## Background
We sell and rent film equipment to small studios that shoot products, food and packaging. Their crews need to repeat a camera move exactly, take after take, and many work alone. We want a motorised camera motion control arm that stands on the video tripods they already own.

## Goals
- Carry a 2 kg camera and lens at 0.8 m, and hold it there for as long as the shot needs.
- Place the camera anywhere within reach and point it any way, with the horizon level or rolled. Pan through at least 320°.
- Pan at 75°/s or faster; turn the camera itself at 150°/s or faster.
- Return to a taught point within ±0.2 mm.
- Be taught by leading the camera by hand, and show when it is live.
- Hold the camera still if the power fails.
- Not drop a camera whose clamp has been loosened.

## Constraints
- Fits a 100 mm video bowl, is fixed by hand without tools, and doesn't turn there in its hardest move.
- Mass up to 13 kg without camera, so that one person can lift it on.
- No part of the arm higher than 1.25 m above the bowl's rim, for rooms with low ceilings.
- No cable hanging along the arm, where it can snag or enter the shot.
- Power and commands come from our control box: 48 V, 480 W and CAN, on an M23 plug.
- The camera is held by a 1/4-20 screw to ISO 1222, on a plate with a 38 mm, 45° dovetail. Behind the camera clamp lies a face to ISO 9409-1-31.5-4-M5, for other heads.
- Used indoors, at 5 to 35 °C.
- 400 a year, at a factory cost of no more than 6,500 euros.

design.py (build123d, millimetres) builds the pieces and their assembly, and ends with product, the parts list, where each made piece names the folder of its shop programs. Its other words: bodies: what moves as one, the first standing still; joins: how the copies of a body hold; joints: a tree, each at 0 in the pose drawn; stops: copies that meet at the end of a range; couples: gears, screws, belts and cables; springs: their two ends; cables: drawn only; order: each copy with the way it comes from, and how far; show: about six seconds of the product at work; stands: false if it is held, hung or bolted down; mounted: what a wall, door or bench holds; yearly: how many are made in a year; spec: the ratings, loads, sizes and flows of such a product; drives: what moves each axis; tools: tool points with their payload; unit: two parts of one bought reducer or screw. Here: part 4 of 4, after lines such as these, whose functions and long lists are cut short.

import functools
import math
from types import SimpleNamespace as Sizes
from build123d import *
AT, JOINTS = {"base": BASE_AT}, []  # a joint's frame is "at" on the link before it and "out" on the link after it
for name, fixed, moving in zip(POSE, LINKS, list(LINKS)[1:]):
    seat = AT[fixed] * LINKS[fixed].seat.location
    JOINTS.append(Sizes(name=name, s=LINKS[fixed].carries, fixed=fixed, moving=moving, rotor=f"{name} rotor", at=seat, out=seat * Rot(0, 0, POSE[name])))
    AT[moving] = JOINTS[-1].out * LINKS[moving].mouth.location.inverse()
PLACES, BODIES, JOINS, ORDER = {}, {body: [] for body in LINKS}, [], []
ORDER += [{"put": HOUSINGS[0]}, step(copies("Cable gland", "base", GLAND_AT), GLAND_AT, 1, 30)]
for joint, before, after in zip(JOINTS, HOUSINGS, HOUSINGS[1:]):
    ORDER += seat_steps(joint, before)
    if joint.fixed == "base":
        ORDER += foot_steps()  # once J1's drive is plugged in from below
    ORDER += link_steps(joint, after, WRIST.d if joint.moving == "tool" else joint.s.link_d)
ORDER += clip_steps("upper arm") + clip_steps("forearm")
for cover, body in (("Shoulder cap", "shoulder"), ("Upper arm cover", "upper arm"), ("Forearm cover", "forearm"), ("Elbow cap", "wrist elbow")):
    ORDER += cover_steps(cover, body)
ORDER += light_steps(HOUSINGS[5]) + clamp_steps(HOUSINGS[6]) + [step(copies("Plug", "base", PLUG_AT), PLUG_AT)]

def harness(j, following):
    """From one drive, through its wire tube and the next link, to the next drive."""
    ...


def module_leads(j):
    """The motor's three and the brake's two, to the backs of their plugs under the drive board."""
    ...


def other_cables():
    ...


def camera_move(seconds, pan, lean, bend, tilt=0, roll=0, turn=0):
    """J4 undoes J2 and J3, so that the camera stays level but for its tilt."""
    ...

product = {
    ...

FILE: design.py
    # Rails:
    #   48 V, 10 A: from the control box, by the main cable to the base board's fuse, then by the orange pair from drive to drive.
    #   48 V, 5 A: from the slow fuse in its holder on J3's drive board, by the thin orange pair to J4, J5 and J6. With brakes, logic and light these take
    #   3.2 A at rated torque and full speed, and 4.4 A at peak. Each pole has two cores and two contacts in every plug.
    #   The box holds the braking resistor. Its stop button cuts the 48 V and drains it through that resistor, so no gate switches and every brake closes.
    #   5 V, 0.5 A and 3.3 V, 0.25 A: from converters on each drive board, for its encoders and the light, and for its controller and bus.
    #   CAN runs in the yellow pair; it is terminated in the box, and by the solder jumper that is closed on J6's drive.
    # Each motor: its drive board's bridge, by the red leads; at peak torque 14.8 A through a 15 A plug in the arm, 2.6 A through a 3 A plug in the wrist.
    # Each brake: that board's switch, by the blue leads.
    # Both encoders of a joint: its encoder board, on a header under the drive board.
    # Light ring and button: J6's drive board, by the white leads through the light board.
    # Between the drives the cores are loose, fine-stranded and without a jacket: 1.4 across up to J3, 1 to J4 and 0.7 beyond. Each joint twists them 180 degrees each way at most.
    "cables": [*other_cables(), *[pair for a, b in zip(JOINTS, JOINTS[1:]) for pair in harness(a, b)], *[lead for j in JOINTS for lead in module_leads(j)]],
    "order": ORDER,
    "show": [camera_move(1.5, 50, 40, 45, turn=50), camera_move(2, -45, -20, -40, tilt=-20, roll=20, turn=-45),
             camera_move(1.2, -45, 10, -20, turn=140), camera_move(1.5, 0, 0, 0)],
    "stands": False,
    "mounted": ["Adapter-1", "Cup washer-1"],
    "spec": {"grams": 11600,
             "volts": 48, "watts": 480, "mates": [["Collar-1", "PCD 31.5"], ["Inch cap screw-1", "1/4-20"]]},
}
